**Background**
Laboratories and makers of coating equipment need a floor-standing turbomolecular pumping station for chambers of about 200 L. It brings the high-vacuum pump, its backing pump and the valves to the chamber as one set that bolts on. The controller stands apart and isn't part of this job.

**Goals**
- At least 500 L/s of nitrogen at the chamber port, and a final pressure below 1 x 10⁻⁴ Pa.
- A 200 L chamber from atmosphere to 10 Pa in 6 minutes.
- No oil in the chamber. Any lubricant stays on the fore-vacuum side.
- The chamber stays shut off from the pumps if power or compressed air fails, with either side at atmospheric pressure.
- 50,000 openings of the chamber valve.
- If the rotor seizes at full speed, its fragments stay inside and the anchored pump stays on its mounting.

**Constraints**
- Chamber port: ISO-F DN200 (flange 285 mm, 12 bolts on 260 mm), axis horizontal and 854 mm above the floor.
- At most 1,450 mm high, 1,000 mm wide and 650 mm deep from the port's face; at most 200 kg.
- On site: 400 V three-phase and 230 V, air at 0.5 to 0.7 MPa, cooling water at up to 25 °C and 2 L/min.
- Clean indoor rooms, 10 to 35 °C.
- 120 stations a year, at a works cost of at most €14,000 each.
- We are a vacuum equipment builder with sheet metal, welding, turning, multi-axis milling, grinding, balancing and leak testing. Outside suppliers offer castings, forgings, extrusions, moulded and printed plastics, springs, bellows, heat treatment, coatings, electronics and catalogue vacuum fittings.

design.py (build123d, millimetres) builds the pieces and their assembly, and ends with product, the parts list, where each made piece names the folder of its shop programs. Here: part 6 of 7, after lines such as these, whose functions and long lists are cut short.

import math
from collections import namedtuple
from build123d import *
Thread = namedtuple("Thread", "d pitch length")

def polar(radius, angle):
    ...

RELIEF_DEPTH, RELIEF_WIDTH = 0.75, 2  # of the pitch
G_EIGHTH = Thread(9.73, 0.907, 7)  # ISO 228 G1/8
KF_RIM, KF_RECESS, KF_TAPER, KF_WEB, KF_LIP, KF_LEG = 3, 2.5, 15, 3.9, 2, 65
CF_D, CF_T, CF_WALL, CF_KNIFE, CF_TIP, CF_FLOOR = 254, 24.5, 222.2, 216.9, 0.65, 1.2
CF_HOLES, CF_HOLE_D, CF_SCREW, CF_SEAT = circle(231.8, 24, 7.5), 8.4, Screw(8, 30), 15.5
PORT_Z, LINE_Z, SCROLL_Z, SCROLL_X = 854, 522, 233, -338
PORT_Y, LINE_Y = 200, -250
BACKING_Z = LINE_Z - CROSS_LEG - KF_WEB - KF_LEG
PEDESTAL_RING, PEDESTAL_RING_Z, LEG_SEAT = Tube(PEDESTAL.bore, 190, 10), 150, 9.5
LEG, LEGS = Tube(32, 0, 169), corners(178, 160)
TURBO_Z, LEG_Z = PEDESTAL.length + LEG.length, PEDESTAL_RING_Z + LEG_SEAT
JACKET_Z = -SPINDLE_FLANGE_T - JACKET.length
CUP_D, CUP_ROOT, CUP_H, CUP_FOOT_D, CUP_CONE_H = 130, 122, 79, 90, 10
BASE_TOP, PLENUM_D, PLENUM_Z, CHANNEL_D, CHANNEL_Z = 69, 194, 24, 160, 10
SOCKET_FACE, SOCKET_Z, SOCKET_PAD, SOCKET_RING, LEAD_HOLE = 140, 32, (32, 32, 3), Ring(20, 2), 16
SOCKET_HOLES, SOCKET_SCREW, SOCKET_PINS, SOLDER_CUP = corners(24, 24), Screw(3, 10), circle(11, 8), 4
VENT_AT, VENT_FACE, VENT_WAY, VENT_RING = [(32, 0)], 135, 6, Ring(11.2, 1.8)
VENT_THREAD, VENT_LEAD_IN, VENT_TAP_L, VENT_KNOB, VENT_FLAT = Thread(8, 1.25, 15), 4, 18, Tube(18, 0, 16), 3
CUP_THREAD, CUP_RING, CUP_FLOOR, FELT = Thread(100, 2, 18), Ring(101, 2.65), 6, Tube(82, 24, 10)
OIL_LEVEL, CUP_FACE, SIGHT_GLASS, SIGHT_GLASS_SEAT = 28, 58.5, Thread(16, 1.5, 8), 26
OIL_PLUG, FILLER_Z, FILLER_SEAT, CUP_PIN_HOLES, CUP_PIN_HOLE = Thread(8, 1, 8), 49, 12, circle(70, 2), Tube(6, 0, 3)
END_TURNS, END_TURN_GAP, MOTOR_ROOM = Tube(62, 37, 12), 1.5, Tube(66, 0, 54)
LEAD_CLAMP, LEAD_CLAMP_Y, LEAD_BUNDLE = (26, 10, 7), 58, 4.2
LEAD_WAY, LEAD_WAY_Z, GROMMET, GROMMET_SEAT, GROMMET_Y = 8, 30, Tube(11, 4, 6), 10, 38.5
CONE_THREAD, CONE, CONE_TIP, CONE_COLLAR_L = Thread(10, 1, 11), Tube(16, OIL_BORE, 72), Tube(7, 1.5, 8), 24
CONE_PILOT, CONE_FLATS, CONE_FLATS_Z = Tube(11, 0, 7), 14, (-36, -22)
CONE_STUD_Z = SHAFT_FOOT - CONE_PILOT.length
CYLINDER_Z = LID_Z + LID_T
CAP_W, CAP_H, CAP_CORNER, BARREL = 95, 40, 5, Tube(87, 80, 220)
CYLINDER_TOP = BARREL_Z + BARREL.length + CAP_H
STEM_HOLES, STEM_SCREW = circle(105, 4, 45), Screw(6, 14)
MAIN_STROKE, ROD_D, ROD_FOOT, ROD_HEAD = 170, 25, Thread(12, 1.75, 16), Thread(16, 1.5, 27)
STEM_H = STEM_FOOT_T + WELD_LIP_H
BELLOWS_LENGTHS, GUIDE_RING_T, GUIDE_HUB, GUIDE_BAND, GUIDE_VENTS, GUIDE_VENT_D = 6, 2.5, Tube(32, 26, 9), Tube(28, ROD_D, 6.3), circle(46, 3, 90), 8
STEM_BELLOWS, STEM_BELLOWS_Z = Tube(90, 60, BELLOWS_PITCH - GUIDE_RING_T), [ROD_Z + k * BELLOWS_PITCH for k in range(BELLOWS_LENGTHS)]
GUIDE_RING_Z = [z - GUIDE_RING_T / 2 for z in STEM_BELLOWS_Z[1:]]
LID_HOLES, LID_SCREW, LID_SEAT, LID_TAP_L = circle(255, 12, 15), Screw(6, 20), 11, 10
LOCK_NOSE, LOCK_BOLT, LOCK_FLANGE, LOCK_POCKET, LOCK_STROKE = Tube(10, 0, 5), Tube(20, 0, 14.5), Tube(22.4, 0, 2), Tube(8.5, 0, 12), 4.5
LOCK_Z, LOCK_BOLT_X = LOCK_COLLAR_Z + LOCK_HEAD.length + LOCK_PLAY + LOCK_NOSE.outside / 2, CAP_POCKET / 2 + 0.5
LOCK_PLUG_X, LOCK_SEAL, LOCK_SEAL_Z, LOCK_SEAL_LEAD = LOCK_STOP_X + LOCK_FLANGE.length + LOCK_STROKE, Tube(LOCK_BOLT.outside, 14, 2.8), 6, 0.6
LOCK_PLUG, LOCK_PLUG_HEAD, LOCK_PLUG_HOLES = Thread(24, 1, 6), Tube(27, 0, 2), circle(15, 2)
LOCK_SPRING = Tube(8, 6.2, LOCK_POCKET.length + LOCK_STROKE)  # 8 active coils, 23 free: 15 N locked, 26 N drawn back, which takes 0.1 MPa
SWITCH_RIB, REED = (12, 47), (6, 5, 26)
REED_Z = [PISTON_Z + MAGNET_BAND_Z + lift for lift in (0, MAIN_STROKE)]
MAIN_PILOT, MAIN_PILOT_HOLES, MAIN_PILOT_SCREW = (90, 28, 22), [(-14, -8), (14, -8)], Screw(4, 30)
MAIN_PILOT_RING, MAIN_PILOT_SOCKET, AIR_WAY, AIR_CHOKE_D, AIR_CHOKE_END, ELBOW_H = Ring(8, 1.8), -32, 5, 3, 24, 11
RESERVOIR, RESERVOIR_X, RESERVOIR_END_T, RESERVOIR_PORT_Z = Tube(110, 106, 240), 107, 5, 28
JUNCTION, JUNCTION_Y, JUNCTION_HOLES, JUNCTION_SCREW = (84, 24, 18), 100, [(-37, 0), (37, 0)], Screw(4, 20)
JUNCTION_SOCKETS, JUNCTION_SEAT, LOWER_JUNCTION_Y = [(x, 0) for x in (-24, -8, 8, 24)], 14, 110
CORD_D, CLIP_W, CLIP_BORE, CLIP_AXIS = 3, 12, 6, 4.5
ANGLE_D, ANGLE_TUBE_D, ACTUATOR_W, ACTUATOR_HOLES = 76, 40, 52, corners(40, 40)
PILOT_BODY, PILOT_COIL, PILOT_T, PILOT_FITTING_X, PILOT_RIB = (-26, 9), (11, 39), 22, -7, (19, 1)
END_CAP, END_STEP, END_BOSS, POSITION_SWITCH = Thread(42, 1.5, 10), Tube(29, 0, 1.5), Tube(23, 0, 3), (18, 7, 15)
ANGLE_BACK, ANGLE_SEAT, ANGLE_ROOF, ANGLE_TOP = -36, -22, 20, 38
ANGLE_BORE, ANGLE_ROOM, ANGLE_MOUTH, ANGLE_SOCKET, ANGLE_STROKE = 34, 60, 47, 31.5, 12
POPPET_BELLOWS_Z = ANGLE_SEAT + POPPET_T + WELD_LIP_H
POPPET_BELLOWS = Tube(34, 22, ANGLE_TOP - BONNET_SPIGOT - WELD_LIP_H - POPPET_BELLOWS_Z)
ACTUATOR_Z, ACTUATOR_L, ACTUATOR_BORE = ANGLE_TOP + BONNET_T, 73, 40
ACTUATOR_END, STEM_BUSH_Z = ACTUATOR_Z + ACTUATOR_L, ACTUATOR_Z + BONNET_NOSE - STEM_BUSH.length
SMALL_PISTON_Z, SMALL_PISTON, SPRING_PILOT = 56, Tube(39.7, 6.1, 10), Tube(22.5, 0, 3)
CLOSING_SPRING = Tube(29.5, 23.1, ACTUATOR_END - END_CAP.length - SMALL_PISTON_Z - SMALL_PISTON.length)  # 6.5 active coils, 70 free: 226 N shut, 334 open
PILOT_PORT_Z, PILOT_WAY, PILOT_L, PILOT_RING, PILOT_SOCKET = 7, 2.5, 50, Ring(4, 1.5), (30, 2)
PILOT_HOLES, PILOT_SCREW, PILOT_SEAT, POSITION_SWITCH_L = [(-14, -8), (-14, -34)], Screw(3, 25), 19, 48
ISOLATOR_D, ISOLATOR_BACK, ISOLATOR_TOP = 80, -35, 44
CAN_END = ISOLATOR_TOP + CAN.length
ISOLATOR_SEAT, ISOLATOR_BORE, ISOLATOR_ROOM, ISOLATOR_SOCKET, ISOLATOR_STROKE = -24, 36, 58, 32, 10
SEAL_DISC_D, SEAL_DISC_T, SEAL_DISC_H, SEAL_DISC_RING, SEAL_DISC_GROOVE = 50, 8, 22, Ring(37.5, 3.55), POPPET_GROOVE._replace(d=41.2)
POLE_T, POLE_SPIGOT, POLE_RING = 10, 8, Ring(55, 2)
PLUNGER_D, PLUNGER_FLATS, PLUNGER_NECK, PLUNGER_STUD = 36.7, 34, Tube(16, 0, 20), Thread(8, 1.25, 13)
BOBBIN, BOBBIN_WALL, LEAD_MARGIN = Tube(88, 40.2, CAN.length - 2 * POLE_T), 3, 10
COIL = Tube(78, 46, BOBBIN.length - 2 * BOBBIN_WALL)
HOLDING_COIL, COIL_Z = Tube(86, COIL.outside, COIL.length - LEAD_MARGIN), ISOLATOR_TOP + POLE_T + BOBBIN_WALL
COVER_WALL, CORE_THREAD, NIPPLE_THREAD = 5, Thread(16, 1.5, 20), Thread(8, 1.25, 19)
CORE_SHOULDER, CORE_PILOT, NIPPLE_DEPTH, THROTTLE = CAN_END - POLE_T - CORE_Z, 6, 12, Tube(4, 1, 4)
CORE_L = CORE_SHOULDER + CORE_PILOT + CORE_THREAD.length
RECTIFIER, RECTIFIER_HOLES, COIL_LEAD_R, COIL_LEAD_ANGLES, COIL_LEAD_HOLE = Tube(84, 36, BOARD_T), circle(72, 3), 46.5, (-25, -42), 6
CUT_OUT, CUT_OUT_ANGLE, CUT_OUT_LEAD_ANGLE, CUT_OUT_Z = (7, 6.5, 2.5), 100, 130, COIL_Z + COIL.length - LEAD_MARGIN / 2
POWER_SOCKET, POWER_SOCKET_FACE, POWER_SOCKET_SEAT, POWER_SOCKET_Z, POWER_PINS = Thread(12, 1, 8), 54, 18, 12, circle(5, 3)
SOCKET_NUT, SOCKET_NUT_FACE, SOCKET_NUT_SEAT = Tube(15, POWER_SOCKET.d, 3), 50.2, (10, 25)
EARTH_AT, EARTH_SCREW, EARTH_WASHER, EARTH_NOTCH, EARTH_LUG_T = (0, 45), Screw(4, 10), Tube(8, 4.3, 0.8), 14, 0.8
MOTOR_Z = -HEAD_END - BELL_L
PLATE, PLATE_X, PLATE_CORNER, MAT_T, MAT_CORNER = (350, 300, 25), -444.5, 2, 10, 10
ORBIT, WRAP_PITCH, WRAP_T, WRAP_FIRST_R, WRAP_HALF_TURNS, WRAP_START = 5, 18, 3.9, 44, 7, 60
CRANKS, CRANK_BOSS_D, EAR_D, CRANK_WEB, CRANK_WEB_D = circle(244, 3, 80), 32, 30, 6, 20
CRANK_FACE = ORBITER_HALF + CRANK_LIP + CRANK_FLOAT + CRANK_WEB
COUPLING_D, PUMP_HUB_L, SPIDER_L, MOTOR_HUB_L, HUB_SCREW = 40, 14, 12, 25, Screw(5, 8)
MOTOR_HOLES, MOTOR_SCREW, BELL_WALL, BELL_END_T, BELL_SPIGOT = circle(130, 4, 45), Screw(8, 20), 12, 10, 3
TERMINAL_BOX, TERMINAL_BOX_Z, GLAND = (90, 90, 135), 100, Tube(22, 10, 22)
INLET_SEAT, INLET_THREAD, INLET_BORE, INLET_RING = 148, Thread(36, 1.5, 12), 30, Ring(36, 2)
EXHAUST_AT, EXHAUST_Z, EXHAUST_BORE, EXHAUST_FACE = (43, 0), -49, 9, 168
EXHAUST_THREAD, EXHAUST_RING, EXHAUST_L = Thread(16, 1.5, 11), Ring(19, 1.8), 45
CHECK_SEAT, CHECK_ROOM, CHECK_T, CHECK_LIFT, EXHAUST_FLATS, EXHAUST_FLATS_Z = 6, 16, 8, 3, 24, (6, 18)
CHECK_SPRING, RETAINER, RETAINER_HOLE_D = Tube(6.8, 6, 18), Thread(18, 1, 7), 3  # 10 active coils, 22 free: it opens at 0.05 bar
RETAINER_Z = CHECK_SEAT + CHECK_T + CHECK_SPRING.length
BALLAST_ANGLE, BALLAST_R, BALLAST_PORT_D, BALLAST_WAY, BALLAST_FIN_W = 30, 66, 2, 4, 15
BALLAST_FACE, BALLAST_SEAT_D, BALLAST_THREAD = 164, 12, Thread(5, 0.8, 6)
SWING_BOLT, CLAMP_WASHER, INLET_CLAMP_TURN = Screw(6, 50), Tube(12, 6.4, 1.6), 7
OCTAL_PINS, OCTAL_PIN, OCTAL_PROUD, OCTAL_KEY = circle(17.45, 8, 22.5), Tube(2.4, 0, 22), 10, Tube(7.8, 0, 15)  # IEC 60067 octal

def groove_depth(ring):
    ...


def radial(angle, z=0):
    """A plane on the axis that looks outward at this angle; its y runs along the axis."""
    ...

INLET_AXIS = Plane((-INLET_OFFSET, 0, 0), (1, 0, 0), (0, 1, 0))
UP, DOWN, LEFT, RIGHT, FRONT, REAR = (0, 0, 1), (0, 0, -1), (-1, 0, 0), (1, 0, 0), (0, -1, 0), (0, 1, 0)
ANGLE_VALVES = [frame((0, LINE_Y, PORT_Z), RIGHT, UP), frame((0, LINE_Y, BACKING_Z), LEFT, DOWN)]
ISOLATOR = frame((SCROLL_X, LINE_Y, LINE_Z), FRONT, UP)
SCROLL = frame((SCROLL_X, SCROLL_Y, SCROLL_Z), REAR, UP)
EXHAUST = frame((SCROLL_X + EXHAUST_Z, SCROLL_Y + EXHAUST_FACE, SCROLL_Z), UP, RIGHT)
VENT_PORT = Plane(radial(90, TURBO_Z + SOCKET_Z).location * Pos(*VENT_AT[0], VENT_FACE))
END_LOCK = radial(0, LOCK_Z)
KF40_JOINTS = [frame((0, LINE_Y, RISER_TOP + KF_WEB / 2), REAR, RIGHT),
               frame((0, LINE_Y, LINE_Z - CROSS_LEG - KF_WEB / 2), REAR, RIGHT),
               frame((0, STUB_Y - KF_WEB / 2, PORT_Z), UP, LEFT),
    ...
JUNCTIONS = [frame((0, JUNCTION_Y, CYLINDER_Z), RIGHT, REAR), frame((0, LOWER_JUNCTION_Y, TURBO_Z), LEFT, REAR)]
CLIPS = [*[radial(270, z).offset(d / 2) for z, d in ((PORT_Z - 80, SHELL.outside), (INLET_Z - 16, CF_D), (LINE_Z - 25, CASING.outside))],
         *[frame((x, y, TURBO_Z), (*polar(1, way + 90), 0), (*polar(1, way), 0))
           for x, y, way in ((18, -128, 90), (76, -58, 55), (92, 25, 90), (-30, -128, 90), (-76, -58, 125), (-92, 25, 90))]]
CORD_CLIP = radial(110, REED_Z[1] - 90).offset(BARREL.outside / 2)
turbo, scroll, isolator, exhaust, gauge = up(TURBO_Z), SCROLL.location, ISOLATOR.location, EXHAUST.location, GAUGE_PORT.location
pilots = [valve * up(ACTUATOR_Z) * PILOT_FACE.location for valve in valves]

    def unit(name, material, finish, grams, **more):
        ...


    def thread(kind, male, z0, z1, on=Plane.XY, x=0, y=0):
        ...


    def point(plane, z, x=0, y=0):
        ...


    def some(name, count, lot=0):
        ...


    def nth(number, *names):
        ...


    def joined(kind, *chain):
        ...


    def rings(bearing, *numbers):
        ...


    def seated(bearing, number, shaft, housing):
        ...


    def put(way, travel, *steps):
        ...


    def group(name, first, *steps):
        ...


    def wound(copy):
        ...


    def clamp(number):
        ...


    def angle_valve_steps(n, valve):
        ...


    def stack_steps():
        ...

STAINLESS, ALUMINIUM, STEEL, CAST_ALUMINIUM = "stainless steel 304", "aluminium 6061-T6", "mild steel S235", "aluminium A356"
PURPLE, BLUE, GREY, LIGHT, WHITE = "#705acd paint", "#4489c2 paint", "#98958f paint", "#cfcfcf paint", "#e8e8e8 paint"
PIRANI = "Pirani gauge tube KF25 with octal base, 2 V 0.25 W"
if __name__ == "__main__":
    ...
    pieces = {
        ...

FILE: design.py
        "Hub screw": {"bought": "ISO4026 M5x8"},
        "Weight screw": {"bought": "ISO4026 M5x8"},
        "Trim screw": {"bought": "ISO4026 M3x4 vented", "material": STAINLESS, "finish": "stainless steel"},
        "Dowel": {"bought": "ISO2338 5x16"},
        "Speed magnet": {"bought": "MAGNET 4x2"},
        "Piston magnet": unit("ring magnet 38 x 30 x 2", "ferrite magnet", "blackened steel", 4),
        "Swing bolt": unit("eye bolt M6 x 50, eye 4", STAINLESS, "stainless steel", 13, threads=[thread(Thread(6, 1, 0), True, 16, SWING_BOLT.length)]),
        "Circlip": unit("circlip DIN 471 30 x 1.5", "spring steel", "blackened steel", 3.3, flexible=True),
        "Shaft washer": unit("large washer 8.4 x 30 x 3", STEEL, "zinc steel", 15),
        "Leg washer": unit("heavy washer DIN 6340 13 x 35 x 5", "steel C45", "blackened steel", 32),
        "Lock shim": unit("shim ring DIN 988 16 x 22 x 0.5", "spring steel", "steel", 0.7),
        "Shim set": unit("set of shim rings DIN 988 20 x 28, 1.5 thick in steps of 0.1", "spring steel", "steel", 3.5),
        "Shaft lock washer": unit("ribbed lock washer 8.4 x 13 x 0.8", "spring steel", "zinc steel", 0.5),
        "Earth lock washer": unit("serrated lock washer DIN 6798 A 4.3", "spring steel", "zinc steel", 0.2),
        "Board spacer": unit("spacer 3.2 x 6 x 3", "PEEK", "beige plastic", 0.1),
        "Copper gasket": unit("CF200 copper gasket", "copper OFHC", "copper", 110),
        "Wave spring": unit("nested wave spring for 6001, 120 N at 2 mm", "spring steel", "steel", 1.5),
        "Bearing wave spring": unit("single-turn wave spring 25 x 20.5, 100 N at 1.5 mm", "spring steel", "steel", 0.7),
        "Stack spring": unit("single-turn wave spring 249.5 x 235.5, 900 N at 2 mm", "stainless spring steel 301", "stainless steel", 35),
        "Motor magnet": unit("two-pole motor magnet ring 30 x 22 x 40", "magnet SmCo", "steel", 110),
        "Turbo socket": unit("hermetic flange socket M23, 8 pins, 12 A", STAINLESS, "stainless steel", 55),
        "Water fitting": unit("push-in fitting G1/8 for 8 mm tube", "acetal (POM)", "black plastic", 12, threads=[thread(G_EIGHTH, True, 0, -G_EIGHTH.length)]),
        "Air elbow": unit("push-in swivel elbow G1/8 for 6 mm tube", "acetal (POM)", "black plastic", 12, threads=[thread(G_EIGHTH, True, 0, -G_EIGHTH.length)]),
        "Air reservoir": unit("upright air reservoir 2 L, 1 MPa, with foot, non-return push-in inlet and push-in outlet for 6 mm tube", STAINLESS, "stainless steel", 2050),
        "Rod seal": unit("pneumatic rod lip seal 25 x 33 x 6", "rubber NBR", "black rubber", 2),
        "Lock seal": unit("low-friction pneumatic piston lip seal 14 x 20 x 2.8", "rubber NBR", "black rubber", 0.4),
        "Lip seal": unit("dry-running shaft seal 25 x 35 x 7 with filled PTFE lip", "PTFE", "black plastic", 8),
        "Lead grommet": unit("slit sealing grommet for a 10 mm hole, bore 4, 6 long", "rubber FKM", "black rubber", 0.8),
        "Sight glass": unit("vacuum-tight oil sight glass M16 x 1.5 with FKM seal", ALUMINIUM, "aluminium", 7, threads=[thread(SIGHT_GLASS, True, 0, -SIGHT_GLASS.length)]),
        "Oil plug": unit("taper plug DIN 906 M8 x 1, coated with sealant", STAINLESS, "stainless steel", 2.5, threads=[thread(OIL_PLUG, True, 0, -OIL_PLUG.length)]),
        "Ballast valve": unit("air inlet needle valve M5 with seal, filter and non-return ball", "brass C360", "nickel", 18,
                              threads=[thread(BALLAST_THREAD, True, 0, -BALLAST_THREAD.length)]),
        "Wear band": unit("split guide band 80 x 8 x 1.5", "PTFE", "brown plastic", 6, flexible=True),
        "Guide band": unit("split rod guide band 25 x 6.3 x 1.5", "PTFE", "brown plastic", 1.7, flexible=True),
        "Magnet band": unit("rubber-bonded piston magnet ring 79 x 72 x 5", "rubber NBR", "black rubber", 15),
        "Reed switch": unit("reed switch 24 V 0.1 A with lead and clip for T-slot", "PA6", "black plastic", 10),
        "Position switch": unit("magnetic position switch 24 V 0.1 A with lead, lamp and clip for T-slot", "PA6", "#4489c2 plastic", 20),
        "Main pilot valve": unit("5/2 spring-return solenoid pilot valve 24 V 3 W with push-in fittings and exhaust throttles",
                                 ALUMINIUM, "black plastic", 140),
        "Pilot valve": unit("3/2 solenoid pilot valve 24 V 3 W with push-in fitting", ALUMINIUM, "#4489c2 plastic", 130),
        "Junction box": unit("passive junction box 24 V 2 A, four M8 to one M12", "PA6", "black plastic", 60),
        "Cable clip": unit("self-adhesive cable clip for 5 mm", "PA6", "black plastic", 0.4),
        "Cord clip": unit("self-adhesive cable clip for 3 mm", "PA6", "black plastic", 0.4),
        "Power socket": unit("panel plug M12 power, 2 poles and earth, 230 V 4 A", "PA6", "steel", 15),
        "Power socket nut": unit("panel nut M12 x 1, 15 across flats x 3", "brass C360", "nickel", 2, threads=[thread(POWER_SOCKET, False, 0, SOCKET_NUT.length)]),
        "Thermal fuse": unit("thermal fuse 115 C, 250 V 2 A, with insulated leads", "PA6", "white plastic", 0.5),
        "Gauge tube": unit(PIRANI, STAINLESS, "stainless steel", 135),
        "Gauge base": unit(PIRANI, "phenolic laminate", "#666666 plastic", 18),
        "Gauge pin": unit(PIRANI, "brass C260", "brass", 0.4),
        "Motor case": unit("induction motor IEC 80 B14, 4 poles, 400 V 750 W, with thermal switch", CAST_ALUMINIUM, WHITE, 11000,
                           threads=[thread(Thread(8, 1.25, 0), False, 0, -14, x=x, y=y) for x, y in MOTOR_HOLES]),
        "Motor shaft": unit("induction motor IEC 80 B14, 4 poles, 400 V 750 W, with thermal switch", "steel C45", "steel", 220),
        "Pump hub": unit("jaw coupling hub size 19, short, bore 20", ALUMINIUM, "aluminium", 45,
                         threads=[thread(Thread(5, 0.8, 0), False, 12.8, COUPLING_D / 2, radial(90, -PUMP_HUB_L / 2))]),
        "Motor hub": unit("jaw coupling hub size 19, bore 19", ALUMINIUM, "aluminium", 70,
                          threads=[thread(Thread(5, 0.8, 0), False, 12.3, COUPLING_D / 2, radial(90, -PUMP_HUB_L / 2))]),
        "Coupling spider": unit("jaw coupling spider size 19, 17 N m", "rubber PU", "red rubber", 9),
    }
    # the rotor and core nuts, the oil cone, the rod's foot, the plunger's stud and all set screws are set with vacuum-grade thread locker
    planned_threads = {
        "Turbo base": [thread(VENT_THREAD, False, VENT_FACE - VENT_LEAD_IN, VENT_FACE - VENT_TAP_L, radial(90, SOCKET_Z), *VENT_AT[0])],
        "Vent screw": [thread(VENT_THREAD, True, -RELIEF_WIDTH * VENT_THREAD.pitch, -VENT_THREAD.length)],
        "Spindle housing": [thread(CUP_THREAD, True, 0, -CUP_THREAD.length, Plane.XY.offset(JACKET_Z - groove_depth(CUP_RING)))],
        "Oil cup": [thread(CUP_THREAD, False, CUP_H - groove_depth(CUP_RING), CUP_H - CUP_THREAD.length - 2)],
        "Turbo shaft": [thread(CONE_THREAD, True, CONE_STUD_Z, CONE_STUD_Z - CONE_THREAD.length)],
        "Oil cone": [thread(CONE_THREAD, False, -CONE_PILOT.length, -CONE_PILOT.length - CONE_THREAD.length - 1)],
        "Piston rod": [thread(ROD_FOOT, False, 0, ROD_FOOT.length + 3)],
        "Valve stem": [thread(ROD_FOOT, True, STEM_H, STEM_H + ROD_FOOT.length)],
        "Lock plug": [thread(LOCK_PLUG, True, 0, LOCK_PLUG.length)],
        "Bottom cap": [thread(LOCK_PLUG, False, LOCK_PLUG_X + LOCK_PLUG.length, LOCK_PLUG_X - 1.5 * LOCK_PLUG.pitch, radial(0, LOCK_Z - CYLINDER_Z))],
        "Actuator cap": [thread(END_CAP, True, 0, END_CAP.length)],
        "Actuator barrel": [thread(END_CAP, False, ACTUATOR_L, ACTUATOR_L - END_CAP.length + RELIEF_WIDTH * END_CAP.pitch)],
        "Plunger": [thread(PLUNGER_STUD, True, 0, -PLUNGER_STUD.length)],
        "Sealing disc": [thread(PLUNGER_STUD, False, SEAL_DISC_H, SEAL_DISC_H - PLUNGER_STUD.length - 2)],
        "Vent nipple": [thread(NIPPLE_THREAD, True, 0, -NIPPLE_THREAD.length)],
        "Fixed core": [thread(NIPPLE_THREAD, False, CORE_L, CORE_L - NIPPLE_DEPTH)],
        "Inlet tube": [thread(INLET_THREAD, True, 0, -INLET_THREAD.length)],
        "Exhaust body": [thread(EXHAUST_THREAD, True, 0, -EXHAUST_THREAD.length), thread(RETAINER, False, EXHAUST_L - KF_RECESS, RETAINER_Z + RELIEF_WIDTH * RETAINER.pitch)],
        "Check retainer": [thread(RETAINER, True, 0, RETAINER.length)],
        "Scroll housing": [thread(INLET_THREAD, False, INLET_SEAT - groove_depth(INLET_RING), INLET_SEAT - INLET_THREAD.length - 2, INLET_AXIS),
                           thread(EXHAUST_THREAD, False, EXHAUST_FACE, EXHAUST_FACE - EXHAUST_THREAD.length - 2, radial(0, EXHAUST_Z))],
        "Power socket": [thread(POWER_SOCKET, True, 0, -POWER_SOCKET.length)],
    }
    for name, threads in planned_threads.items():
        pieces[name]["threads"] = threads

    def end(copy, by, place, out, **more):
        return {"on": copy, "by": by, "at": [round(v, 3) for v in place], "out": [round(v, 4) for v in out], **more}

    def box_socket(number, k):
        box = JUNCTIONS[number - 1]
        return end(f"Junction box-{number}", "M8 3", point(box, JUNCTION[2] + 3, *JUNCTION_SOCKETS[k]), box.z_dir, keyed="numbered sleeves")

    # on a junction box, M8 pin 1 (+24 V) and pin 3 (0 V) are common to all ports, and each port's pin 4 has its own line to the controller
    def cord(start, finish, *cores):
        return {"kind": "2x0.14 cable", "d": CORD_D, "from": start, "to": finish, "cores": list(cores)}

    def coil_cord(net, start, finish):
        return cord(start, finish, [net, "4", "4", "black", 0.13], ["0V", "3", "3", "blue", 0.13])

    def switch_cord(net, start, finish):
        return cord(start, finish, ["+24V", "1", "1", "brown", 0.01], [net, "2", "4", "blue", 0.01])

    def hold(copy, clip):
        return {"by": copy, "at": point(clip, CLIP_AXIS), "along": [round(v, 4) for v in clip.y_dir]}

    def cylinder_cord(name, source, socket, way, kind, **holds):
        return {"name": name, "after": "Junction screw-1", "ends": {"unit": source, "box": box_socket(1, socket)}, "holds": holds,
                "runs": [["unit", *way, "box"]], "cables": [kind(name, "unit", "box")]}

    def valve_cords(name, number, from_coil, from_switch, fork, trunk):
        """The pilot's and the switch's cords share their clips; each valve's pair passes the water jacket on its own side."""
        valve, side = ANGLE_VALVES[number - 1], ANGLE_VALVES[number - 1].x_dir.X
        near, far = (0, 1) if side > 0 else (3, 2)
        switch = point(valve, ACTUATOR_END - POSITION_SWITCH_L, 0, -(ACTUATOR_W + POSITION_SWITCH[1]) / 2)
        return {"name": name,
                "ends": {"coil": end(f"Pilot valve-{number}", "M8 3", point(Plane(pilots[number - 1]), PILOT_T / 2, *PILOT_SOCKET), REAR),
                         "switch": end(f"Position switch-{number}", "lead", switch, REAR), "near": box_socket(2, near), "far": box_socket(2, far)},
                "holds": {"fork": fork, **{f"clip {k}": hold(f"Cable clip-{k}", clip) for k, clip in enumerate(CLIPS, 1) if f"clip {k}" in trunk}},
                "runs": [["coil", *from_coil, "fork"], ["switch", *from_switch, "fork"], ["fork", *trunk],
                         [trunk[-1], 150, [65 * side, 70, TURBO_Z - 30], [42 * side, 105, TURBO_Z - 66], "near"],
                         [trunk[-1], 170, [62 * side, 72, TURBO_Z - 42], [28 * side, 102, TURBO_Z - 76], "far"]],
                "cables": [coil_cord(f"{name} pilot", "coil", "near"), switch_cord(f"{name} switch", "switch", "far")]}

    def coil_leads(name, coil, angle, length, pads, *leads):
        start = point(ISOLATOR, COIL_Z + coil.length - LEAD_MARGIN / 2, *polar(coil.outside / 2, angle))
        return {"name": f"{name} leads", "after": "Rectifier board-1",
                "ends": {"coil": end(f"{name}-1", "lead", start, ISOLATOR.from_local_coords(polar(1, angle)) - ISOLATOR.origin, pitch=2),
                         "board": {"board": "Rectifier board-1", "ref": pads}},
                "runs": [["coil", length, *[point(ISOLATOR, CAN_END + z, *polar(COIL_LEAD_R, angle)) for z in (-POLE_T, 6)], "board"]],
                "wires": [[net, f"coil.{k}", f"board.{k}", f"AWG22 PTFE 600 V {colour}", 0.04] for k, (net, colour) in enumerate(leads, 1)]}

    turbo_socket = radial(90, TURBO_Z + SOCKET_Z).offset(SOCKET_FACE)
    power_socket = Plane(isolator * radial(180, CAN_END + POWER_SOCKET_Z).offset(POWER_SOCKET_FACE).location)
    cut_out = Plane(isolator * radial(CUT_OUT_ANGLE, CUT_OUT_Z).offset(COIL.outside / 2).location)
    floor, reed_y, air_y = TURBO_Z + PLENUM_Z, SWITCH_RIB[1] + REED[1] / 2, CAP_W / 2 + ELBOW_H
    pilot_top = CYLINDER_Z + (CAP_H + MAIN_PILOT[1]) / 2
    # The controller, with its stop button, interlocks and turbo drive, stands apart; its lines end at these connectors:
    #   400 V, three phases, 1.9 A: scroll motor and its thermal switch, by the cable from its terminal box
    #   55 V, 450 Hz, 7 A: turbo motor, with 5 V for the Hall sensor and thermistor, at the turbo socket, whose eighth pin earths its shell
    #   230 V, 0.7 A pulling in and 0.04 A holding: isolation valve, switched with the scroll motor, at the power socket
    #   24 V, 0.13 A a pilot: main pilot and reed switches at the upper junction box, small pilots and position switches at the lower one
    #   2 V, 0.13 A in air and a few mA in vacuum: gauge tube, at pins 1 and 5 of the octal base
    #   air at 0.4 to 0.7 MPa: a push-in fitting on the reservoir and on each small pilot; without current all valves shut, and the controller shuts them when the air sinks to 0.4 MPa
    # A vented chamber presses the main disc onto its seat; against a vented pump the end lock holds it, with or without air.
    harnesses = [
        {"name": "Turbo leads", "after": "@stator",
         "ends": {"motor": end("Stator winding-1", "lead", (0, 23, TURBO_Z + END_TURNS.length), UP, row=RIGHT, pitch=2.5),
                  "sensor": {"board": "Sensor board-1", "ref": "J1", "after": "Sensor board-1"},
                  "socket": end("Turbo socket-1", "solder", point(turbo_socket, -SOLDER_CUP), FRONT,
                                pins={str(k): point(turbo_socket, -SOLDER_CUP, *pin) for k, pin in enumerate(SOCKET_PINS[:7], 1)})},
         "holds": {"grommet": {"by": "Lead grommet-1", "at": [0, GROMMET_Y + GROMMET.length / 2, TURBO_Z + LEAD_WAY_Z], "along": REAR, "after": "Lead grommet-1"},
                   "clamp": {"by": "Lead clamp-1", "at": [0, LEAD_CLAMP_Y, floor + LEAD_BUNDLE / 2], "along": REAR, "after": "Lead clamp-1"}},
         "runs": [["motor", 29, "grommet"], ["sensor", 28, "grommet"], ["grommet", 18, "clamp"],
                  {"via": ["clamp", 120, [10, 73, floor + 3], [30, 76, floor + 3], [30, 85, floor + 3], [10, 90, floor + 5], [0, 100, floor + 8], "socket"], "dressed": True}],
         "wires": [*[[phase, f"motor.{k}", f"socket.{k + 4}", f"AWG18 PTFE {colour}", 7] for k, phase, colour in ((1, "U", "brown"), (2, "V", "black"), (3, "W", "grey"))],
                   *[[net, f"sensor.{k}", f"socket.{k}", f"AWG26 PTFE {colour}", 0.01]
                     for k, net, colour in ((1, "+5V", "red"), (2, "GND", "blue"), (3, "SPEED", "yellow"), (4, "TEMP", "white"))]]},
        coil_leads("Solenoid coil", COIL, COIL_LEAD_ANGLES[0], 60, "J2", ("COIL+", "red"), ("TAP", "white")),
        coil_leads("Holding coil", HOLDING_COIL, COIL_LEAD_ANGLES[1], 65, "J3", ("TAP", "yellow"), ("COIL-", "black")),
        {"name": "Valve supply", "after": "Earth screw-1",
         "ends": {"socket": end("Power socket-1", "solder", point(power_socket, -POWER_SOCKET.length), FRONT,
                                pins={name: point(power_socket, -POWER_SOCKET.length, *pin) for name, pin in zip(("L", "N", "PE"), POWER_PINS)}),
                  "board": {"board": "Rectifier board-1", "ref": "J1", "after": "Rectifier board-1"},
                  "cut-out": end("Thermal fuse-1", "lead", point(cut_out, CUT_OUT[2] / 2, CUT_OUT[0] / 2), cut_out.x_dir, row=LEFT, pitch=3),
                  "earth": end("Earth screw-1", "ring M4", point(ISOLATOR, CAN_END + EARTH_WASHER.length, *EARTH_AT), REAR, row=LEFT)},
         "holds": {"fork": {"at": point(ISOLATOR, CAN_END + POWER_SOCKET_Z, -32, 8), "along": [0, -0.6, 0.8]}},
         "runs": [["socket", 17, "fork"], ["fork", 55, "board"], ["fork", 70, "earth"],
                  ["fork", 72, *[point(ISOLATOR, CAN_END + z, *polar(COIL_LEAD_R, CUT_OUT_LEAD_ANGLE)) for z in (4, -POLE_T)], "cut-out"]],
         "wires": [["L IN", "socket.L", "cut-out.1", "AWG22 PTFE 600 V brown", 0.04], ["L", "cut-out.2", "board.1", "AWG22 PTFE 600 V brown", 0.04],
                   ["N", "socket.N", "board.2", "0.5 mm2 600 V blue", 0.04], ["PE", "socket.PE", "earth.1", "0.5 mm2 600 V green-yellow"]]},
        cylinder_cord("Main pilot", end("Main pilot valve-1", "M8 3", (MAIN_PILOT_SOCKET, air_y, pilot_top + 6), UP), 0, [85], coil_cord),
        cylinder_cord("Open switch", end("Reed switch-2", "lead", (0, reed_y, REED_Z[1] - REED[2] / 2), DOWN), 1, [85, "clip", 115], switch_cord,
                      clip=hold("Cord clip-1", CORD_CLIP)),
        cylinder_cord("Shut switch", end("Reed switch-1", "lead", (0, reed_y, REED_Z[0] + REED[2] / 2), UP), 3, [115, [12, 60, REED_Z[0] + 42]], switch_cord),
        valve_cords("Roughing", 1, [207, [30, -183, PORT_Z + 22], [26, -150, PORT_Z - 5]],
                    [222, [14, -298, PORT_Z - 38], [25, -255, PORT_Z - 33], [22, -183, PORT_Z - 30]],
                    {"at": point(CLIPS[0], CLIP_AXIS, 0, 20), "along": DOWN},
                    [20, "clip 1", 132, "clip 2", 148, "clip 3", 175, [8, -149, BACKING_Z + 55], [27, -158, BACKING_Z], [20, -146, TURBO_Z - 4],
                     "clip 4", 100, "clip 5", 90, "clip 6"]),

        valve_cords("Backing", 2, [128],
                    [228, [-14, -298, BACKING_Z + 38], [-28, -255, BACKING_Z + 30], [-30, -214, BACKING_Z + 27], [-28, -201, BACKING_Z], [-26, -187, BACKING_Z - 26]],
                    {"at": point(CLIPS[6], CLIP_AXIS, 0, -20), "along": REAR}, [20, "clip 7", 90, "clip 8", 90, "clip 9"]),
        {"name": "Scroll motor cable",
         "ends": {"motor": end("Motor case-1", "lead", point(SCROLL, MOTOR_Z - TERMINAL_BOX_Z, TERMINAL_BOX[2] + GLAND.length), REAR),
                  "controller": {"by": "open", "at": [PLATE_X, PORT_Y, GLAND.bore / 2 + 1], "out": FRONT}},
         "runs": [["motor", 420, [PLATE_X - 85, 35, SCROLL_Z - 35], [PLATE_X - 25, 70, 90], "controller"]],
         "cables": [{"kind": "6x1 600 V cable", "d": GLAND.bore, "from": "motor", "to": "controller",
                     "cores": [[net, str(k), str(k), colour, amps] for k, (net, colour, amps) in enumerate((
                         ("L1", "brown", 1.9), ("L2", "black", 1.9), ("L3", "grey", 1.9), ("PE", "green-yellow", 0), ("T1", "white", 0.1), ("T2", "red", 0.1)), 1)]}]},
        {"name": "Closing air", "after": "Main pilot screw-1",
         "ends": {"pilot": end("Main pilot valve-1", "fitting", (0, air_y, pilot_top + 16), UP),
                  "cap": end("Air elbow-1", "fitting", (0, air_y, CYLINDER_TOP - CAP_H / 2 - 22), DOWN)},
         "runs": [["pilot", 209, "cap"]], "cables": [{"kind": "PU hose 6x4", "d": 6, "from": "pilot", "to": "cap"}]},
        {"name": "Stored air", "after": "Reservoir screw-1",
         "ends": {"reservoir": end("Air reservoir-1", "fitting", (RESERVOIR_X, RESERVOIR.outside / 2 + ELBOW_H, CYLINDER_Z + RESERVOIR_PORT_Z + 22), UP),
                  "pilot": end("Main pilot valve-1", "fitting", (30, air_y, pilot_top + 16), UP)},
         "runs": [["reservoir", 130, "pilot"]], "cables": [{"kind": "PU hose 6x4", "d": 6, "from": "reservoir", "to": "pilot"}]},
    ]

    small_valves = list(zip((1, 2), ("roughing", "backing"), ANGLE_VALVES))
    guides = range(1, BELLOWS_LENGTHS)
    bellows_bodies = ["main disc", *[f"guide ring {n}" for n in guides], "frame"]
    bellows_joints, bellows_feet = ["main valve", *[f"guide ring of the bellows {n}" for n in guides]], ["Valve stem-1", *some("Guide ring", len(guides))]
    product = {
        "name": "Turbomolecular pumping station DN200",
        "yearly": 120,
        "pieces": pieces,
        # it stands by itself; in use pedestal and base plate are anchored against a rotor crash and the foreline's pull
        "bodies": {
            "frame": ["Pedestal shell-1"],
            "rotor": [*nth(1, "Turbo shaft", "Turbo rotor", "Rotor washer", "Rotor nut", "Oil slinger", "Oil cone", "Motor magnet", "Magnet sleeve",
                           "Upper bearing inner", "Lower bearing inner"), *some("Speed magnet", 2), *some("Trim screw", 4)],
            "shaft": [*nth(1, "Eccentric shaft", "Front fan", "Rear fan", "Front key", "Rear key", "Motor key", "Shaft washer", "Shaft lock washer", "Shaft screw",
                           "Pump hub", "Motor hub", "Coupling spider", "Motor shaft", "Bearing wave spring"),
                      *[copy for name in ("Hub bearing inner", "Main bearing inner", "Circlip", "Seal sleeve", "Shim set", "Counterweight", "Weight screw", "Hub screw")
                        for copy in some(name, 2)]],
            "orbiter": ["Orbiting scroll-1", *some("Tip seal", 2, 1), *some("Seal backing", 2, 1), *some("Crank bearing outer", 6, 1),
                        *[copy for name in ("Hub bearing outer", "Hub seal", "Hub backing") for copy in some(name, 2)]],
            **{f"crank {k + 1}": [f"Pin crank-{k + 1}", *some("Crank bearing inner", 2, k), *some("Crank bearing inner", 2, k + 3)] for k in range(3)},
            "main disc": [*nth(1, "Main disc", "Main disc O-ring", "Valve stem", "Piston rod", "Main piston", "Main piston O-ring", "Wear band", "Magnet band",
                               "Rod O-ring", "Piston nut", "Lock shim", "Lock collar"), *some("Stem screw", 4)],
            **{bellows_bodies[n]: nth(n, "Guide ring", "Guide band", "Stem bellows") for n in guides},
            "lock bolt": nth(1, "Lock bolt", "Lock seal"),
            **{f"{name} poppet": nth(n, "Poppet", "Poppet O-ring", "Shank O-ring", "Small piston", "Small piston O-ring", "Piston magnet", "Poppet nut") for n, name, _ in small_valves},
            "plunger": nth(1, "Plunger", "Sealing disc", "Sealing disc O-ring", "Vent pad"),
            "check poppet": ["Check poppet-1"],
            "vent screw": ["Vent screw-1"],
        },
        "joins": [
            # TIG welds, micro-plasma at the bellows; those that bound the vacuum are made from inside where the torch reaches
            *joined("weld", *nth(1, "Pedestal foot", "Pedestal shell", "Pedestal top")), *joined("weld", *nth(1, "Pedestal ring", "Pedestal shell")),
            *joined("weld", *nth(1, "Casing foot", "Casing shell", "Casing head")),
            *joined("weld", *nth(1, "Valve foot", "Valve neck", "Valve seat", "Valve shell", "Top flange")),
            *joined("weld", *nth(1, "Bypass stub", "Valve shell", "Port tube", "Chamber flange")),
            *[[*nth(n, "Stem bellows", "Guide ring"), "weld"] for n in guides], [f"Stem bellows-{BELLOWS_LENGTHS}", "Bellows plate-1", "weld"],
            *joined("weld", *nth(1, "Isolator stub", "Isolator body")),
            *joined("weld", *nth(1, "Front pole", "Guide tube", "Fixed core")),
            *joined("weld", *nth(1, "Coil can", "Rear pole")),
            *joined("weld", *nth(1, "Cross branch", "Cross run", "Gauge branch")),
            *joined("weld", "Cross run-1", *some("Bypass bellows", 2), "Hose cuff-1"),
            *joined("weld", "Hose cuff-2", "Foreline bellows-1", "Hose cuff-3"),
            ["Gauge base-1", "Gauge tube-1", "glue"], *[[pin, "Gauge base-1", "press"] for pin in some("Gauge pin", len(OCTAL_PINS))],  # as the tube is sold
            *joined("glue", *nth(1, "Stator winding", "Stator core", "Spindle housing")),  # the winding is held by its varnish
            *[[magnet, "Turbo shaft-1", "glue"] for magnet in ("Motor magnet-1", *some("Speed magnet", 2))],
            ["Magnet sleeve-1", "Motor magnet-1", "press"],  # it is shrunk on warm
            *[[leg, "Turbo base-1", "press"] for leg in some("Turbo leg", 4)],
            ["Turbo rotor-1", "Turbo shaft-1", "press"], ["Lead grommet-1", "Spindle housing-1", "press"],
            *joined("press", *nth(1, "Upper bearing inner", "Turbo shaft", "Lower bearing inner")),
            ["Oil felt-1", "Oil cup-1", "rests"], ["Inlet screen-1", "Casing head-1", "rests"],
            ["Guide bush-1", "Valve lid-1", "press"],
            *[[switch, "Cylinder barrel-1", "clamp"] for switch in some("Reed switch", 2)],
            *[[*nth(n, a, b), kind] for n in (1, 2) for a, b, kind in (
                ("Angle stub", "Angle body", "weld"), ("Poppet bellows", "Bonnet", "weld"), ("Stem bush", "Bonnet", "press"),
                ("Piston magnet", "Small piston", "glue"), ("Position switch", "Actuator barrel", "clamp"))],
            ["Vent pad-1", "Plunger-1", "glue"], *joined("glue", *nth(1, "Holding coil", "Solenoid coil", "Bobbin")),  # the coils are wound on and varnished
            ["Thermal fuse-1", "Solenoid coil-1", "glue"],
            *seated("Main", 1, "Eccentric shaft-1", "Front scroll-1"), ["Main bearing outer-2", "Scroll housing-1", "press"],
            *[join for n, fixed in ((1, "Front scroll-1"), (2, "Scroll housing-1")) for join in (
                *seated("Hub", n, "Eccentric shaft-1", "Orbiting scroll-1"),
                [f"Seal sleeve-{n}", "Eccentric shaft-1", "press"], [f"Lip seal-{n}", fixed, "press"], [f"Dowel-{n}", "Scroll housing-1", "press"],
                *joined("glue", *nth(n, "Hub seal", "Hub backing"), "Orbiting scroll-1"),
                *joined("glue", *nth(n, "Tip seal", "Seal backing"), fixed), *joined("glue", *nth(n + 2, "Tip seal", "Seal backing"), "Orbiting scroll-1"))],
            *[[ring, seat, "press"] for lot, seat in enumerate(nth(1, "Front scroll", "Orbiting scroll")) for ring in some("Crank bearing outer", 6, lot)],
            ["Front key-1", "Eccentric shaft-1", "press"], ["Rear key-1", "Eccentric shaft-1", "press"], ["Motor key-1", "Motor shaft-1", "press"],
            ["Base mat-1", "Base plate-1", "glue"],
            *[[clip, seat, "glue"] for clip, seat in zip(some("Cable clip", len(CLIPS)), nth(1, "Valve shell", "Casing head", "Casing shell", *6 * ["Turbo base"]))],
            ["Cord clip-1", "Cylinder barrel-1", "glue"],
        ],
        # the KF clamps stand shut as fastenings: their links, swing bolts and wing nuts move only when a line is taken off
        "joints": [
            {"name": "turbo rotor", "type": "hinge", "on": "frame", "moves": "rotor", "at": [0, 0, TURBO_Z], "axis": UP},
            {"name": "scroll shaft", "type": "hinge", "on": "frame", "moves": "shaft", "at": point(SCROLL, 0), "axis": LEFT},
            {"name": "orbit", "type": "hinge", "on": "shaft", "moves": "orbiter", "at": point(SCROLL, 0, 0, -ORBIT), "axis": LEFT},
            *[{"name": f"pin crank {k + 1}", "type": "hinge", "on": "frame", "moves": f"crank {k + 1}", "at": point(SCROLL, CRANK_FACE, x, y), "axis": LEFT}
              for k, (x, y) in enumerate(CRANKS)],
            {"name": "main valve", "type": "slide", "on": "frame", "moves": "main disc", "at": [0, 0, CYLINDER_Z], "axis": UP, "range": [0, MAIN_STROKE],
             "after": {"end lock": LOCK_STROKE}},
            {"name": "end lock", "type": "slide", "on": "frame", "moves": "lock bolt", "at": point(END_LOCK, LOCK_BOLT_X), "axis": RIGHT, "range": [0, LOCK_STROKE]},
            *[{"name": bellows_joints[n], "type": "slide", "on": "frame", "moves": bellows_bodies[n], "at": [0, 0, z], "axis": UP,
               "range": [0, MAIN_STROKE * (1 - n / BELLOWS_LENGTHS)]} for n, z in zip(guides, GUIDE_RING_Z)],
            *[{"name": f"{name} valve", "type": "slide", "on": "frame", "moves": f"{name} poppet", "at": point(valve, ANGLE_TOP), "axis": FRONT, "range": [0, ANGLE_STROKE]}
              for _, name, valve in small_valves],
            {"name": "isolation valve", "type": "slide", "on": "frame", "moves": "plunger", "at": point(ISOLATOR, ISOLATOR_TOP), "axis": LEFT, "range": [0, ISOLATOR_STROKE]},
            {"name": "check valve", "type": "slide", "on": "frame", "moves": "check poppet", "at": point(EXHAUST, CHECK_SEAT), "axis": REAR, "range": [0, CHECK_LIFT],
             "holds_by": "load"},
            {"name": "vent", "type": "screw", "on": "frame", "moves": "vent screw", "at": point(VENT_PORT, 0), "axis": REAR, "pitch": VENT_THREAD.pitch,
             "range": [0, 360 * VENT_THREAD.length / VENT_THREAD.pitch], "comes_out": True},
        ],
        "loops": [{"between": ["orbiter", f"crank {k + 1}"], "at": point(SCROLL, 0, x, y - ORBIT), "axis": LEFT} for k, (x, y) in enumerate(CRANKS)],
        # the lengths of bellows are equal springs in a row, so each takes a sixth of the stroke and moves the ring above it
        "couples": [{"follows": bellows_joints[n], "drive": bellows_joints[n - 1], "ratio": (BELLOWS_LENGTHS - n) / (BELLOWS_LENGTHS - n + 1),
                     "between": [f"Stem bellows-{n}", bellows_feet[n - 1]]} for n in guides],
        # until air presses them home, discs and poppets rest on their O-rings, some tenths short of these metal stops
        "stops": [
            {"joint": "main valve", "at": 0, "between": ["Main disc-1", "Valve seat-1"]},
            {"joint": "main valve", "at": MAIN_STROKE, "between": ["Main piston-1", "Top cap-1"]},
            {"joint": "end lock", "at": 0, "between": ["Lock bolt-1", "Bottom cap-1"]},
            {"joint": "end lock", "at": LOCK_STROKE, "between": ["Lock bolt-1", "Lock plug-1"]},
            *[{"joint": f"{name} valve", "at": end, "between": nth(n, *pair)} for n, name, _ in small_valves
              for end, pair in ((0, ("Poppet", "Angle body")), (ANGLE_STROKE, ("Small piston", "Actuator cap")))],
            {"joint": "isolation valve", "at": 0, "between": ["Sealing disc-1", "Isolator body-1"]},
            {"joint": "isolation valve", "at": ISOLATOR_STROKE, "between": ["Plunger-1", "Fixed core-1"]},
            {"joint": "vent", "at": 0, "between": ["Vent screw-1", "Turbo base-1"]},
            {"joint": "check valve", "at": 0, "between": ["Check poppet-1", "Exhaust body-1"]},
            {"joint": "check valve", "at": CHECK_LIFT, "between": ["Check poppet-1", "Check retainer-1"]},
        ],
        # each bellows is also welded to the stem, guide ring or poppet under it, which lies in another body
        "springs": [
            *[{"copy": f"Stem bellows-{k + 1}", "from": [bellows_bodies[k], [0, 0, z]], "to": [bellows_bodies[k + 1], [0, 0, z + STEM_BELLOWS.length]]}
              for k, z in enumerate(STEM_BELLOWS_Z)],
            {"copy": "Lock spring-1", "from": ["lock bolt", point(END_LOCK, LOCK_PLUG_X - LOCK_SPRING.length)], "to": ["frame", point(END_LOCK, LOCK_PLUG_X)]},
            *[{"copy": f"{piece}-{n}", "from": [f"{name} poppet", point(valve, z)], "to": ["frame", point(valve, z + size.length)]} for n, name, valve in small_valves
              for piece, z, size in (("Poppet bellows", POPPET_BELLOWS_Z, POPPET_BELLOWS), ("Closing spring", SMALL_PISTON_Z + SMALL_PISTON.length, CLOSING_SPRING))],
            {"copy": "Return spring-1", "from": ["plunger", point(ISOLATOR, ISOLATOR_SEAT + SEAL_DISC_T)], "to": ["frame", point(ISOLATOR, ISOLATOR_TOP - POLE_SPIGOT)]},
            {"copy": "Check spring-1", "from": ["check poppet", point(EXHAUST, CHECK_SEAT + CHECK_T)], "to": ["frame", point(EXHAUST, RETAINER_Z)]},
        ],
        # cylinders are rated lifting at 0.5 MPa, with the peak at 0.7, and before their springs; the solenoid warm, across its whole gap
        "drives": [
            {"joint": "turbo rotor", "by": ["Stator core-1", "Motor magnet-1"], "rated": 0.2, "peak": 0.3, "speed": 27000 * 6, "brake": False},
            {"joint": "scroll shaft", "by": ["Motor case-1", "Motor shaft-1"], "rated": 5, "peak": 11, "speed": 1440 * 6, "brake": False},
            {"joint": "main valve", "by": ["Cylinder barrel-1", "Main piston-1"], "rated": 2260, "peak": 3170, "speed": 85, "brake": False},
            {"joint": "end lock", "by": ["Bottom cap-1", "Lock bolt-1"], "rated": 155, "peak": 215, "speed": 500, "brake": False},
            *[{"joint": f"{name} valve", "by": nth(n, "Actuator barrel", "Small piston"), "rated": 585, "peak": 820, "speed": 60, "brake": False} for n, name, _ in small_valves],
            {"joint": "isolation valve", "by": ["Solenoid coil-1", "Plunger-1"], "rated": 160, "peak": 160, "speed": 200, "brake": False},
        ],
        "harnesses": harnesses,
        "tools": [{"on": "Chamber flange-1", "at": [0, PORT_Y, PORT_Z], "payload_kg": 20}],  # a test dome; a chamber stands on its own frame
        "fills": [{"in": "Oil cup-1", "of": "mineral oil", "litres": 0.15}],  # turbo pump oil
        # O-rings and circlips are sprung into their grooves; each KF clamp comes whole and is swung shut round its joint
        "order": [
            group("turbo shaft", "Turbo shaft-1", put(RIGHT, 10, "Speed magnet-1"), put(LEFT, 10, "Speed magnet-2"), put(DOWN, 100, "Motor magnet-1", "Magnet sleeve-1")),
            group("stator", "Stator core-1", wound("Stator winding-1")),
            group("bearing carrier", "Bearing carrier-1", put(DOWN, 20, "Lower damper O-ring-1")),
            group("oil cup", "Oil cup-1", put(DOWN, 15, "Oil plug-2"), put(REAR, 20, "Sight glass-1", "Oil plug-1"), put(UP, 90, "Oil felt-1", "Cup O-ring-1")),
            group("casing", "Casing foot-1", put(UP, 30, "Casing shell-1", "Casing head-1")),
            group("base", "Turbo base-1", put(DOWN, 60, some("Turbo leg", 4))),
            group("turbo pump", "Spindle housing-1",
                  put(UP, 400, "Spindle O-ring-1", "@base"),
                  put(DOWN, 230, "Jacket O-ring-2", "Jacket O-ring-1", "Water jacket-1", some("Jacket screw", 6)),
                  # the leads are drawn out of the column as board and stator go in; they are pulled taut, clamped and soldered while the motor's room is open
                  put(DOWN, 170, some("Board spacer", 3), "Sensor board-1", some("Board screw", 3), "@stator"),
                  [{"put": ["Lead grommet-1"], "path": [[0, 10, 0], [0, 0, 60]]}], put(UP, 60, "Lead clamp-1", some("Lead clamp screw", 2)),
                  put(REAR, 30, "Socket O-ring-1", "Turbo socket-1", some("Socket screw", 4), "Vent O-ring-1", "Vent screw-1"),
                  put(UP, 15, "Upper damper O-ring-1"), put(DOWN, 320, "@turbo shaft"),
                  put(UP, 70, rings("Upper", 1), "Oil slinger-1", "Spindle cap-1", some("Spindle cap screw", 3)),
                  put(DOWN, 50, "@bearing carrier", rings("Lower", 1), "Wave spring-1", "Spring plate-1", some("Carrier screw", 3), "Oil cone-1"),
                  put(RIGHT, 20, some("Water fitting", 2)), put(FRONT, 60, "Outlet O-ring-1", "Outlet stub-1", some("Outlet screw", 4)),
                  put(UP, 200, "Casing O-ring-1", "Drag stator-1", some("Drag stator screw", 6), "Turbo rotor-1", "Rotor washer-1", "Rotor nut-1"),
                  # the whole running set is now balanced on its own bearings, under a bell jar up to full speed, to 2.5 g mm in each plane (G2.5);
                  # the places of the trim screws differ from pump to pump
                  put(UP, 10, some("Trim screw", 2)), put(RIGHT, 40, "Trim screw-3"), put(LEFT, 40, "Trim screw-4"),
                  stack_steps(), put(UP, 200, "Stack spring-1", "@casing"), put(DOWN, 90, some("Casing screw", 8), "@oil cup")),
            group("pedestal", "Pedestal foot-1", put(UP, 60, "Pedestal shell-1", "Pedestal ring-1", "Pedestal top-1")),
            group("turbo on its stand", "@turbo pump", put(DOWN, 60, "@pedestal"),
                  [{"put": [copy], "path": [[0, 0, -40], [-x / 2, -y / 2, 0], [0, 0, -PEDESTAL_RING_Z]]}
                   for n, (x, y) in enumerate(LEGS, 1) for copy in nth(n, "Leg washer", "Leg screw")]),
            group("valve body", "Valve shell-1", put(REAR, 90, "Port tube-1", "Chamber flange-1"), put(FRONT, 20, "Bypass stub-1"),
                  put(DOWN, 30, "Valve seat-1", "Valve neck-1", "Valve foot-1"), put(UP, 30, "Top flange-1")),
            # the split bands are coiled and sprung into their rings once the bellows is welded
            group("disc and bellows", "Valve stem-1",
                  put(UP, 40, *[step for n in guides for step in nth(n, "Stem bellows", "Guide ring")], f"Stem bellows-{BELLOWS_LENGTHS}", "Bellows plate-1"),
                  put(UP, 230, *some("Guide band", len(guides))),
                  put(DOWN, 50, "Main disc-1", "Main disc O-ring-1"),
                  [{"put": [screw], "path": [[0, 0, 50], [round(2 * x), round(2 * y), 0]]} for screw, (x, y) in zip(some("Stem screw", 4), STEM_HOLES)]),
            group("piston rod", "Piston rod-1", put(UP, 110, "Lock shim-1", "Lock collar-1", "Rod O-ring-1")),
            group("lock bolt", "Lock bolt-1", put(LEFT, 20, "Lock seal-1")),
            group("main piston", "Main piston-1", put(UP, 40, "Main piston O-ring-1", "Magnet band-1", "Wear band-1"), put(DOWN, 60, "@piston rod"), put(UP, 20, "Piston nut-1")),
            group("valve insert", "Valve lid-1", put(UP, 60, "Guide bush-1", "Rod seal-1", "Bottom cap-1", "Cap O-ring-1", "Cylinder barrel-1"),
                  put(DOWN, 110, some("Bottom cap screw", 4)), put(UP, 555, "@main piston"), put(DOWN, 285, "@disc and bellows"),
                  put(RIGHT, 40, "@lock bolt", "Lock spring-1", "Lock plug-1"),
                  put(UP, 230, "Reed switch-1", "Reed switch-2", "Cap O-ring-2", "Top cap-1", some("Top cap screw", 4)),
                  put(REAR, 40, "Cord clip-1", "Air elbow-1", "Main pilot O-ring-1", "Main pilot valve-1", some("Main pilot screw", 2)),
                  put(UP, 40, "Junction box-1", some("Junction screw", 2))),
            *[step for n, _, valve in small_valves for step in angle_valve_steps(n, valve)],
            *[group(f"seal {n}", f"KF40 centring ring-{n}", put(joint.z_dir, 10, f"KF40 O-ring-{n}")) for n, joint in enumerate(KF40_JOINTS, 1)],
            group("seal 8", "KF25 centring ring-1", put(RIGHT, 10, "KF25 O-ring-1")),
            group("manifold", "Cross run-1", put(LEFT, 30, "Cross branch-1"), put(RIGHT, 30, "Gauge branch-1"),
                  put(UP, 20, *some("Bypass bellows", 2), "Hose cuff-1", "@seal 1", "@angle valve 1"), clamp(1),
                  put(DOWN, 20, "@seal 2", "@angle valve 2"), clamp(2)),
            group("hose", "Hose cuff-2", put(RIGHT, 20, "Foreline bellows-1", "Hose cuff-3")),
            group("core tube", "Guide tube-1", put(LEFT, 30, "Fixed core-1"), put(RIGHT, 30, "Front pole-1", "Pole O-ring-1")),
            group("plunger", "Plunger-1", put(LEFT, 10, "Vent pad-1"), put(RIGHT, 20, "Sealing disc-1", "Sealing disc O-ring-1")),
            group("coil", "Bobbin-1", wound("Solenoid coil-1"), wound("Holding coil-1"), put(cut_out.z_dir, 10, "Thermal fuse-1")),
            group("can", "Coil can-1", put(LEFT, 20, "Rear pole-1")),
            group("cover", "Coil cover-1", put(REAR, 20, "Power socket-1"), [{"put": ["Power socket nut-1"], "path": [[0, -10, 0], [30, 0, 0]]}]),
            group("isolation valve", "Isolator body-1", put(DOWN, 20, "Isolator stub-1"),
                  put(LEFT, 160, "@plunger", "Return spring-1", "@core tube", some("Pole screw", 4), "@coil", "@can", "Core nut-1",
                      some("Board spacer", 3, 1), "Rectifier board-1", some("Board screw", 3, 1), "Earth lock washer-1", "Earth screw-1", "@cover", "Vent nipple-1")),
            group("orbiter", "Orbiting scroll-1", put(RIGHT, 40, *[rings("Crank", k) for k in range(7, 13)]),
                  put(RIGHT, 150, "Eccentric shaft-1", rings("Hub", 1), *nth(1, "Circlip", "Seal sleeve", "Hub backing", "Hub seal"), "Seal backing-3", "Tip seal-3"),
                  put(LEFT, 100, rings("Hub", 2), *nth(2, "Circlip", "Seal sleeve", "Hub backing", "Hub seal"), "Seal backing-4", "Tip seal-4")),
            # the orbiter slips onto the cranks on the bench, where they are seen and turned by hand; the set then goes into the drum as one
            group("scroll set", "Front scroll-1", put(LEFT, 30, *[rings("Crank", k) for k in range(6, 0, -1)], some("Pin crank", 3), "Seal backing-1", "Tip seal-1"),
                  put(LEFT, 100, "@orbiter"), put(RIGHT, 60, "Lip seal-1", "Shim set-1", rings("Main", 1), "Bearing cap-1", some("Bearing cap screw", 3), "Shim set-2")),
            group("exhaust", "Exhaust body-1", put(REAR, 50, "Check poppet-1", "Check spring-1", "Check retainer-1"), put(FRONT, 20, "Exhaust O-ring-1")),
            group("drive", ["Motor case-1", "Motor shaft-1"], put(UP, 10, "Motor key-1"), put(RIGHT, 30, "Motor hub-1", "Coupling spider-1"), put(UP, 15, "Hub screw-2"),
                  put(RIGHT, 110, "Coupling housing-1", some("Motor screw", 4))),
            group("scroll pump", "Scroll housing-1",
                  put(RIGHT, 180, "Seal backing-2", "Tip seal-2", some("Dowel", 2), "Head O-ring-1", "@scroll set", some("Head screw", 8)),
                  put(LEFT, 80, "Lip seal-2", "Bearing wave spring-1", rings("Main", 2), "Bearing cap-2", some("Bearing cap screw", 3, 1)),
                  put(UP, 10, "Front key-1", "Rear key-1"),
                  put(RIGHT, 60, "Counterweight-1"), put(LEFT, 60, "Counterweight-2"), put(DOWN, 15, some("Weight screw", 2)),
                  put(RIGHT, 60, "Front fan-1", "Shaft washer-1", "Shaft lock washer-1", "Shaft screw-1", "Fan cowl-1", some("Lug screw", 4, 1)),
                  put(LEFT, 60, "Rear fan-1", "Pump hub-1"), put(UP, 15, "Hub screw-1"), put(LEFT, 70, "@drive", some("Lug screw", 4)),
                  put(UP, 50, "Inlet O-ring-1", "Inlet tube-1"), put(REAR, 20, "@exhaust"), put((0, *polar(1, BALLAST_ANGLE)), 20, "Ballast valve-1"),
                  put(DOWN, 100, "Saddle-1", some("Housing foot screw", 2), some("Head foot screw", 2), "Base plate-1", some("Saddle screw", 4), "Base mat-1"),
                  put(UP, 20, "@seal 7", "@isolation valve"), clamp(7)),
            {"put": ["@turbo on its stand"]},
            *put(UP, 30, "Inlet screen-1", "Copper gasket-1", "@valve body"),
            *[{"put": [screw], "path": [[0, 0, CF_T - CF_SEAT + CF_SCREW.length + 2], [round(x / 4, 2), round(y / 4, 2), 0]]}
              for screw, (x, y) in zip(some("Flange screw", len(CF_HOLES)), CF_HOLES)],
            *put(UP, 305, "Lid O-ring-1", "@valve insert", some("Lid screw", len(LID_HOLES)), "Air reservoir-1", some("Reservoir screw", 2)),
            *put(FRONT, 10, some("Cable clip", 3)),
            *[{"put": [f"Cable clip-{n}"], "path": [[0, 0, -30], [x * side, y, 0]]}
              for first, side in ((4, 1), (7, -1)) for n, (x, y) in enumerate(((0, -60), (100, 58), (100, 0)), first)],
            *put(DOWN, 30, "Junction box-2", some("Junction screw", 2, 1)),
            *put(FRONT, 20, "@seal 3", "@seal 4", "@manifold"), *clamp(3), *clamp(4),
            *put(RIGHT, 20, "@seal 8", ["Gauge tube-1", "Gauge base-1", *some("Gauge pin", len(OCTAL_PINS))]), *clamp(8),
            *put(LEFT, 20, "@seal 5", "@hose"), *clamp(5),
            *put(LEFT, 20, "@seal 6", "@scroll pump"), *clamp(6),
        ],
        "show": [
            {"move": {"scroll shaft": 360, "isolation valve": ISOLATOR_STROKE, "check valve": CHECK_LIFT}, "seconds": 1, "steady": True},
            {"move": {"scroll shaft": 720, "roughing valve": ANGLE_STROKE}, "seconds": 1, "steady": True},
            {"move": {"scroll shaft": 900, "roughing valve": 0}, "seconds": 0.5, "steady": True},
            {"move": {"scroll shaft": 1260, "backing valve": ANGLE_STROKE, "turbo rotor": 360}, "seconds": 1, "steady": True},
            {"move": {"scroll shaft": 1350, "turbo rotor": 540, "end lock": LOCK_STROKE}, "seconds": 0.25, "steady": True},
            {"move": {"scroll shaft": 2070, "turbo rotor": 1980, "main valve": MAIN_STROKE}, "seconds": 2, "steady": True},
            {"move": {"scroll shaft": 2340, "turbo rotor": 2520}, "seconds": 0.75, "steady": True},
        ],
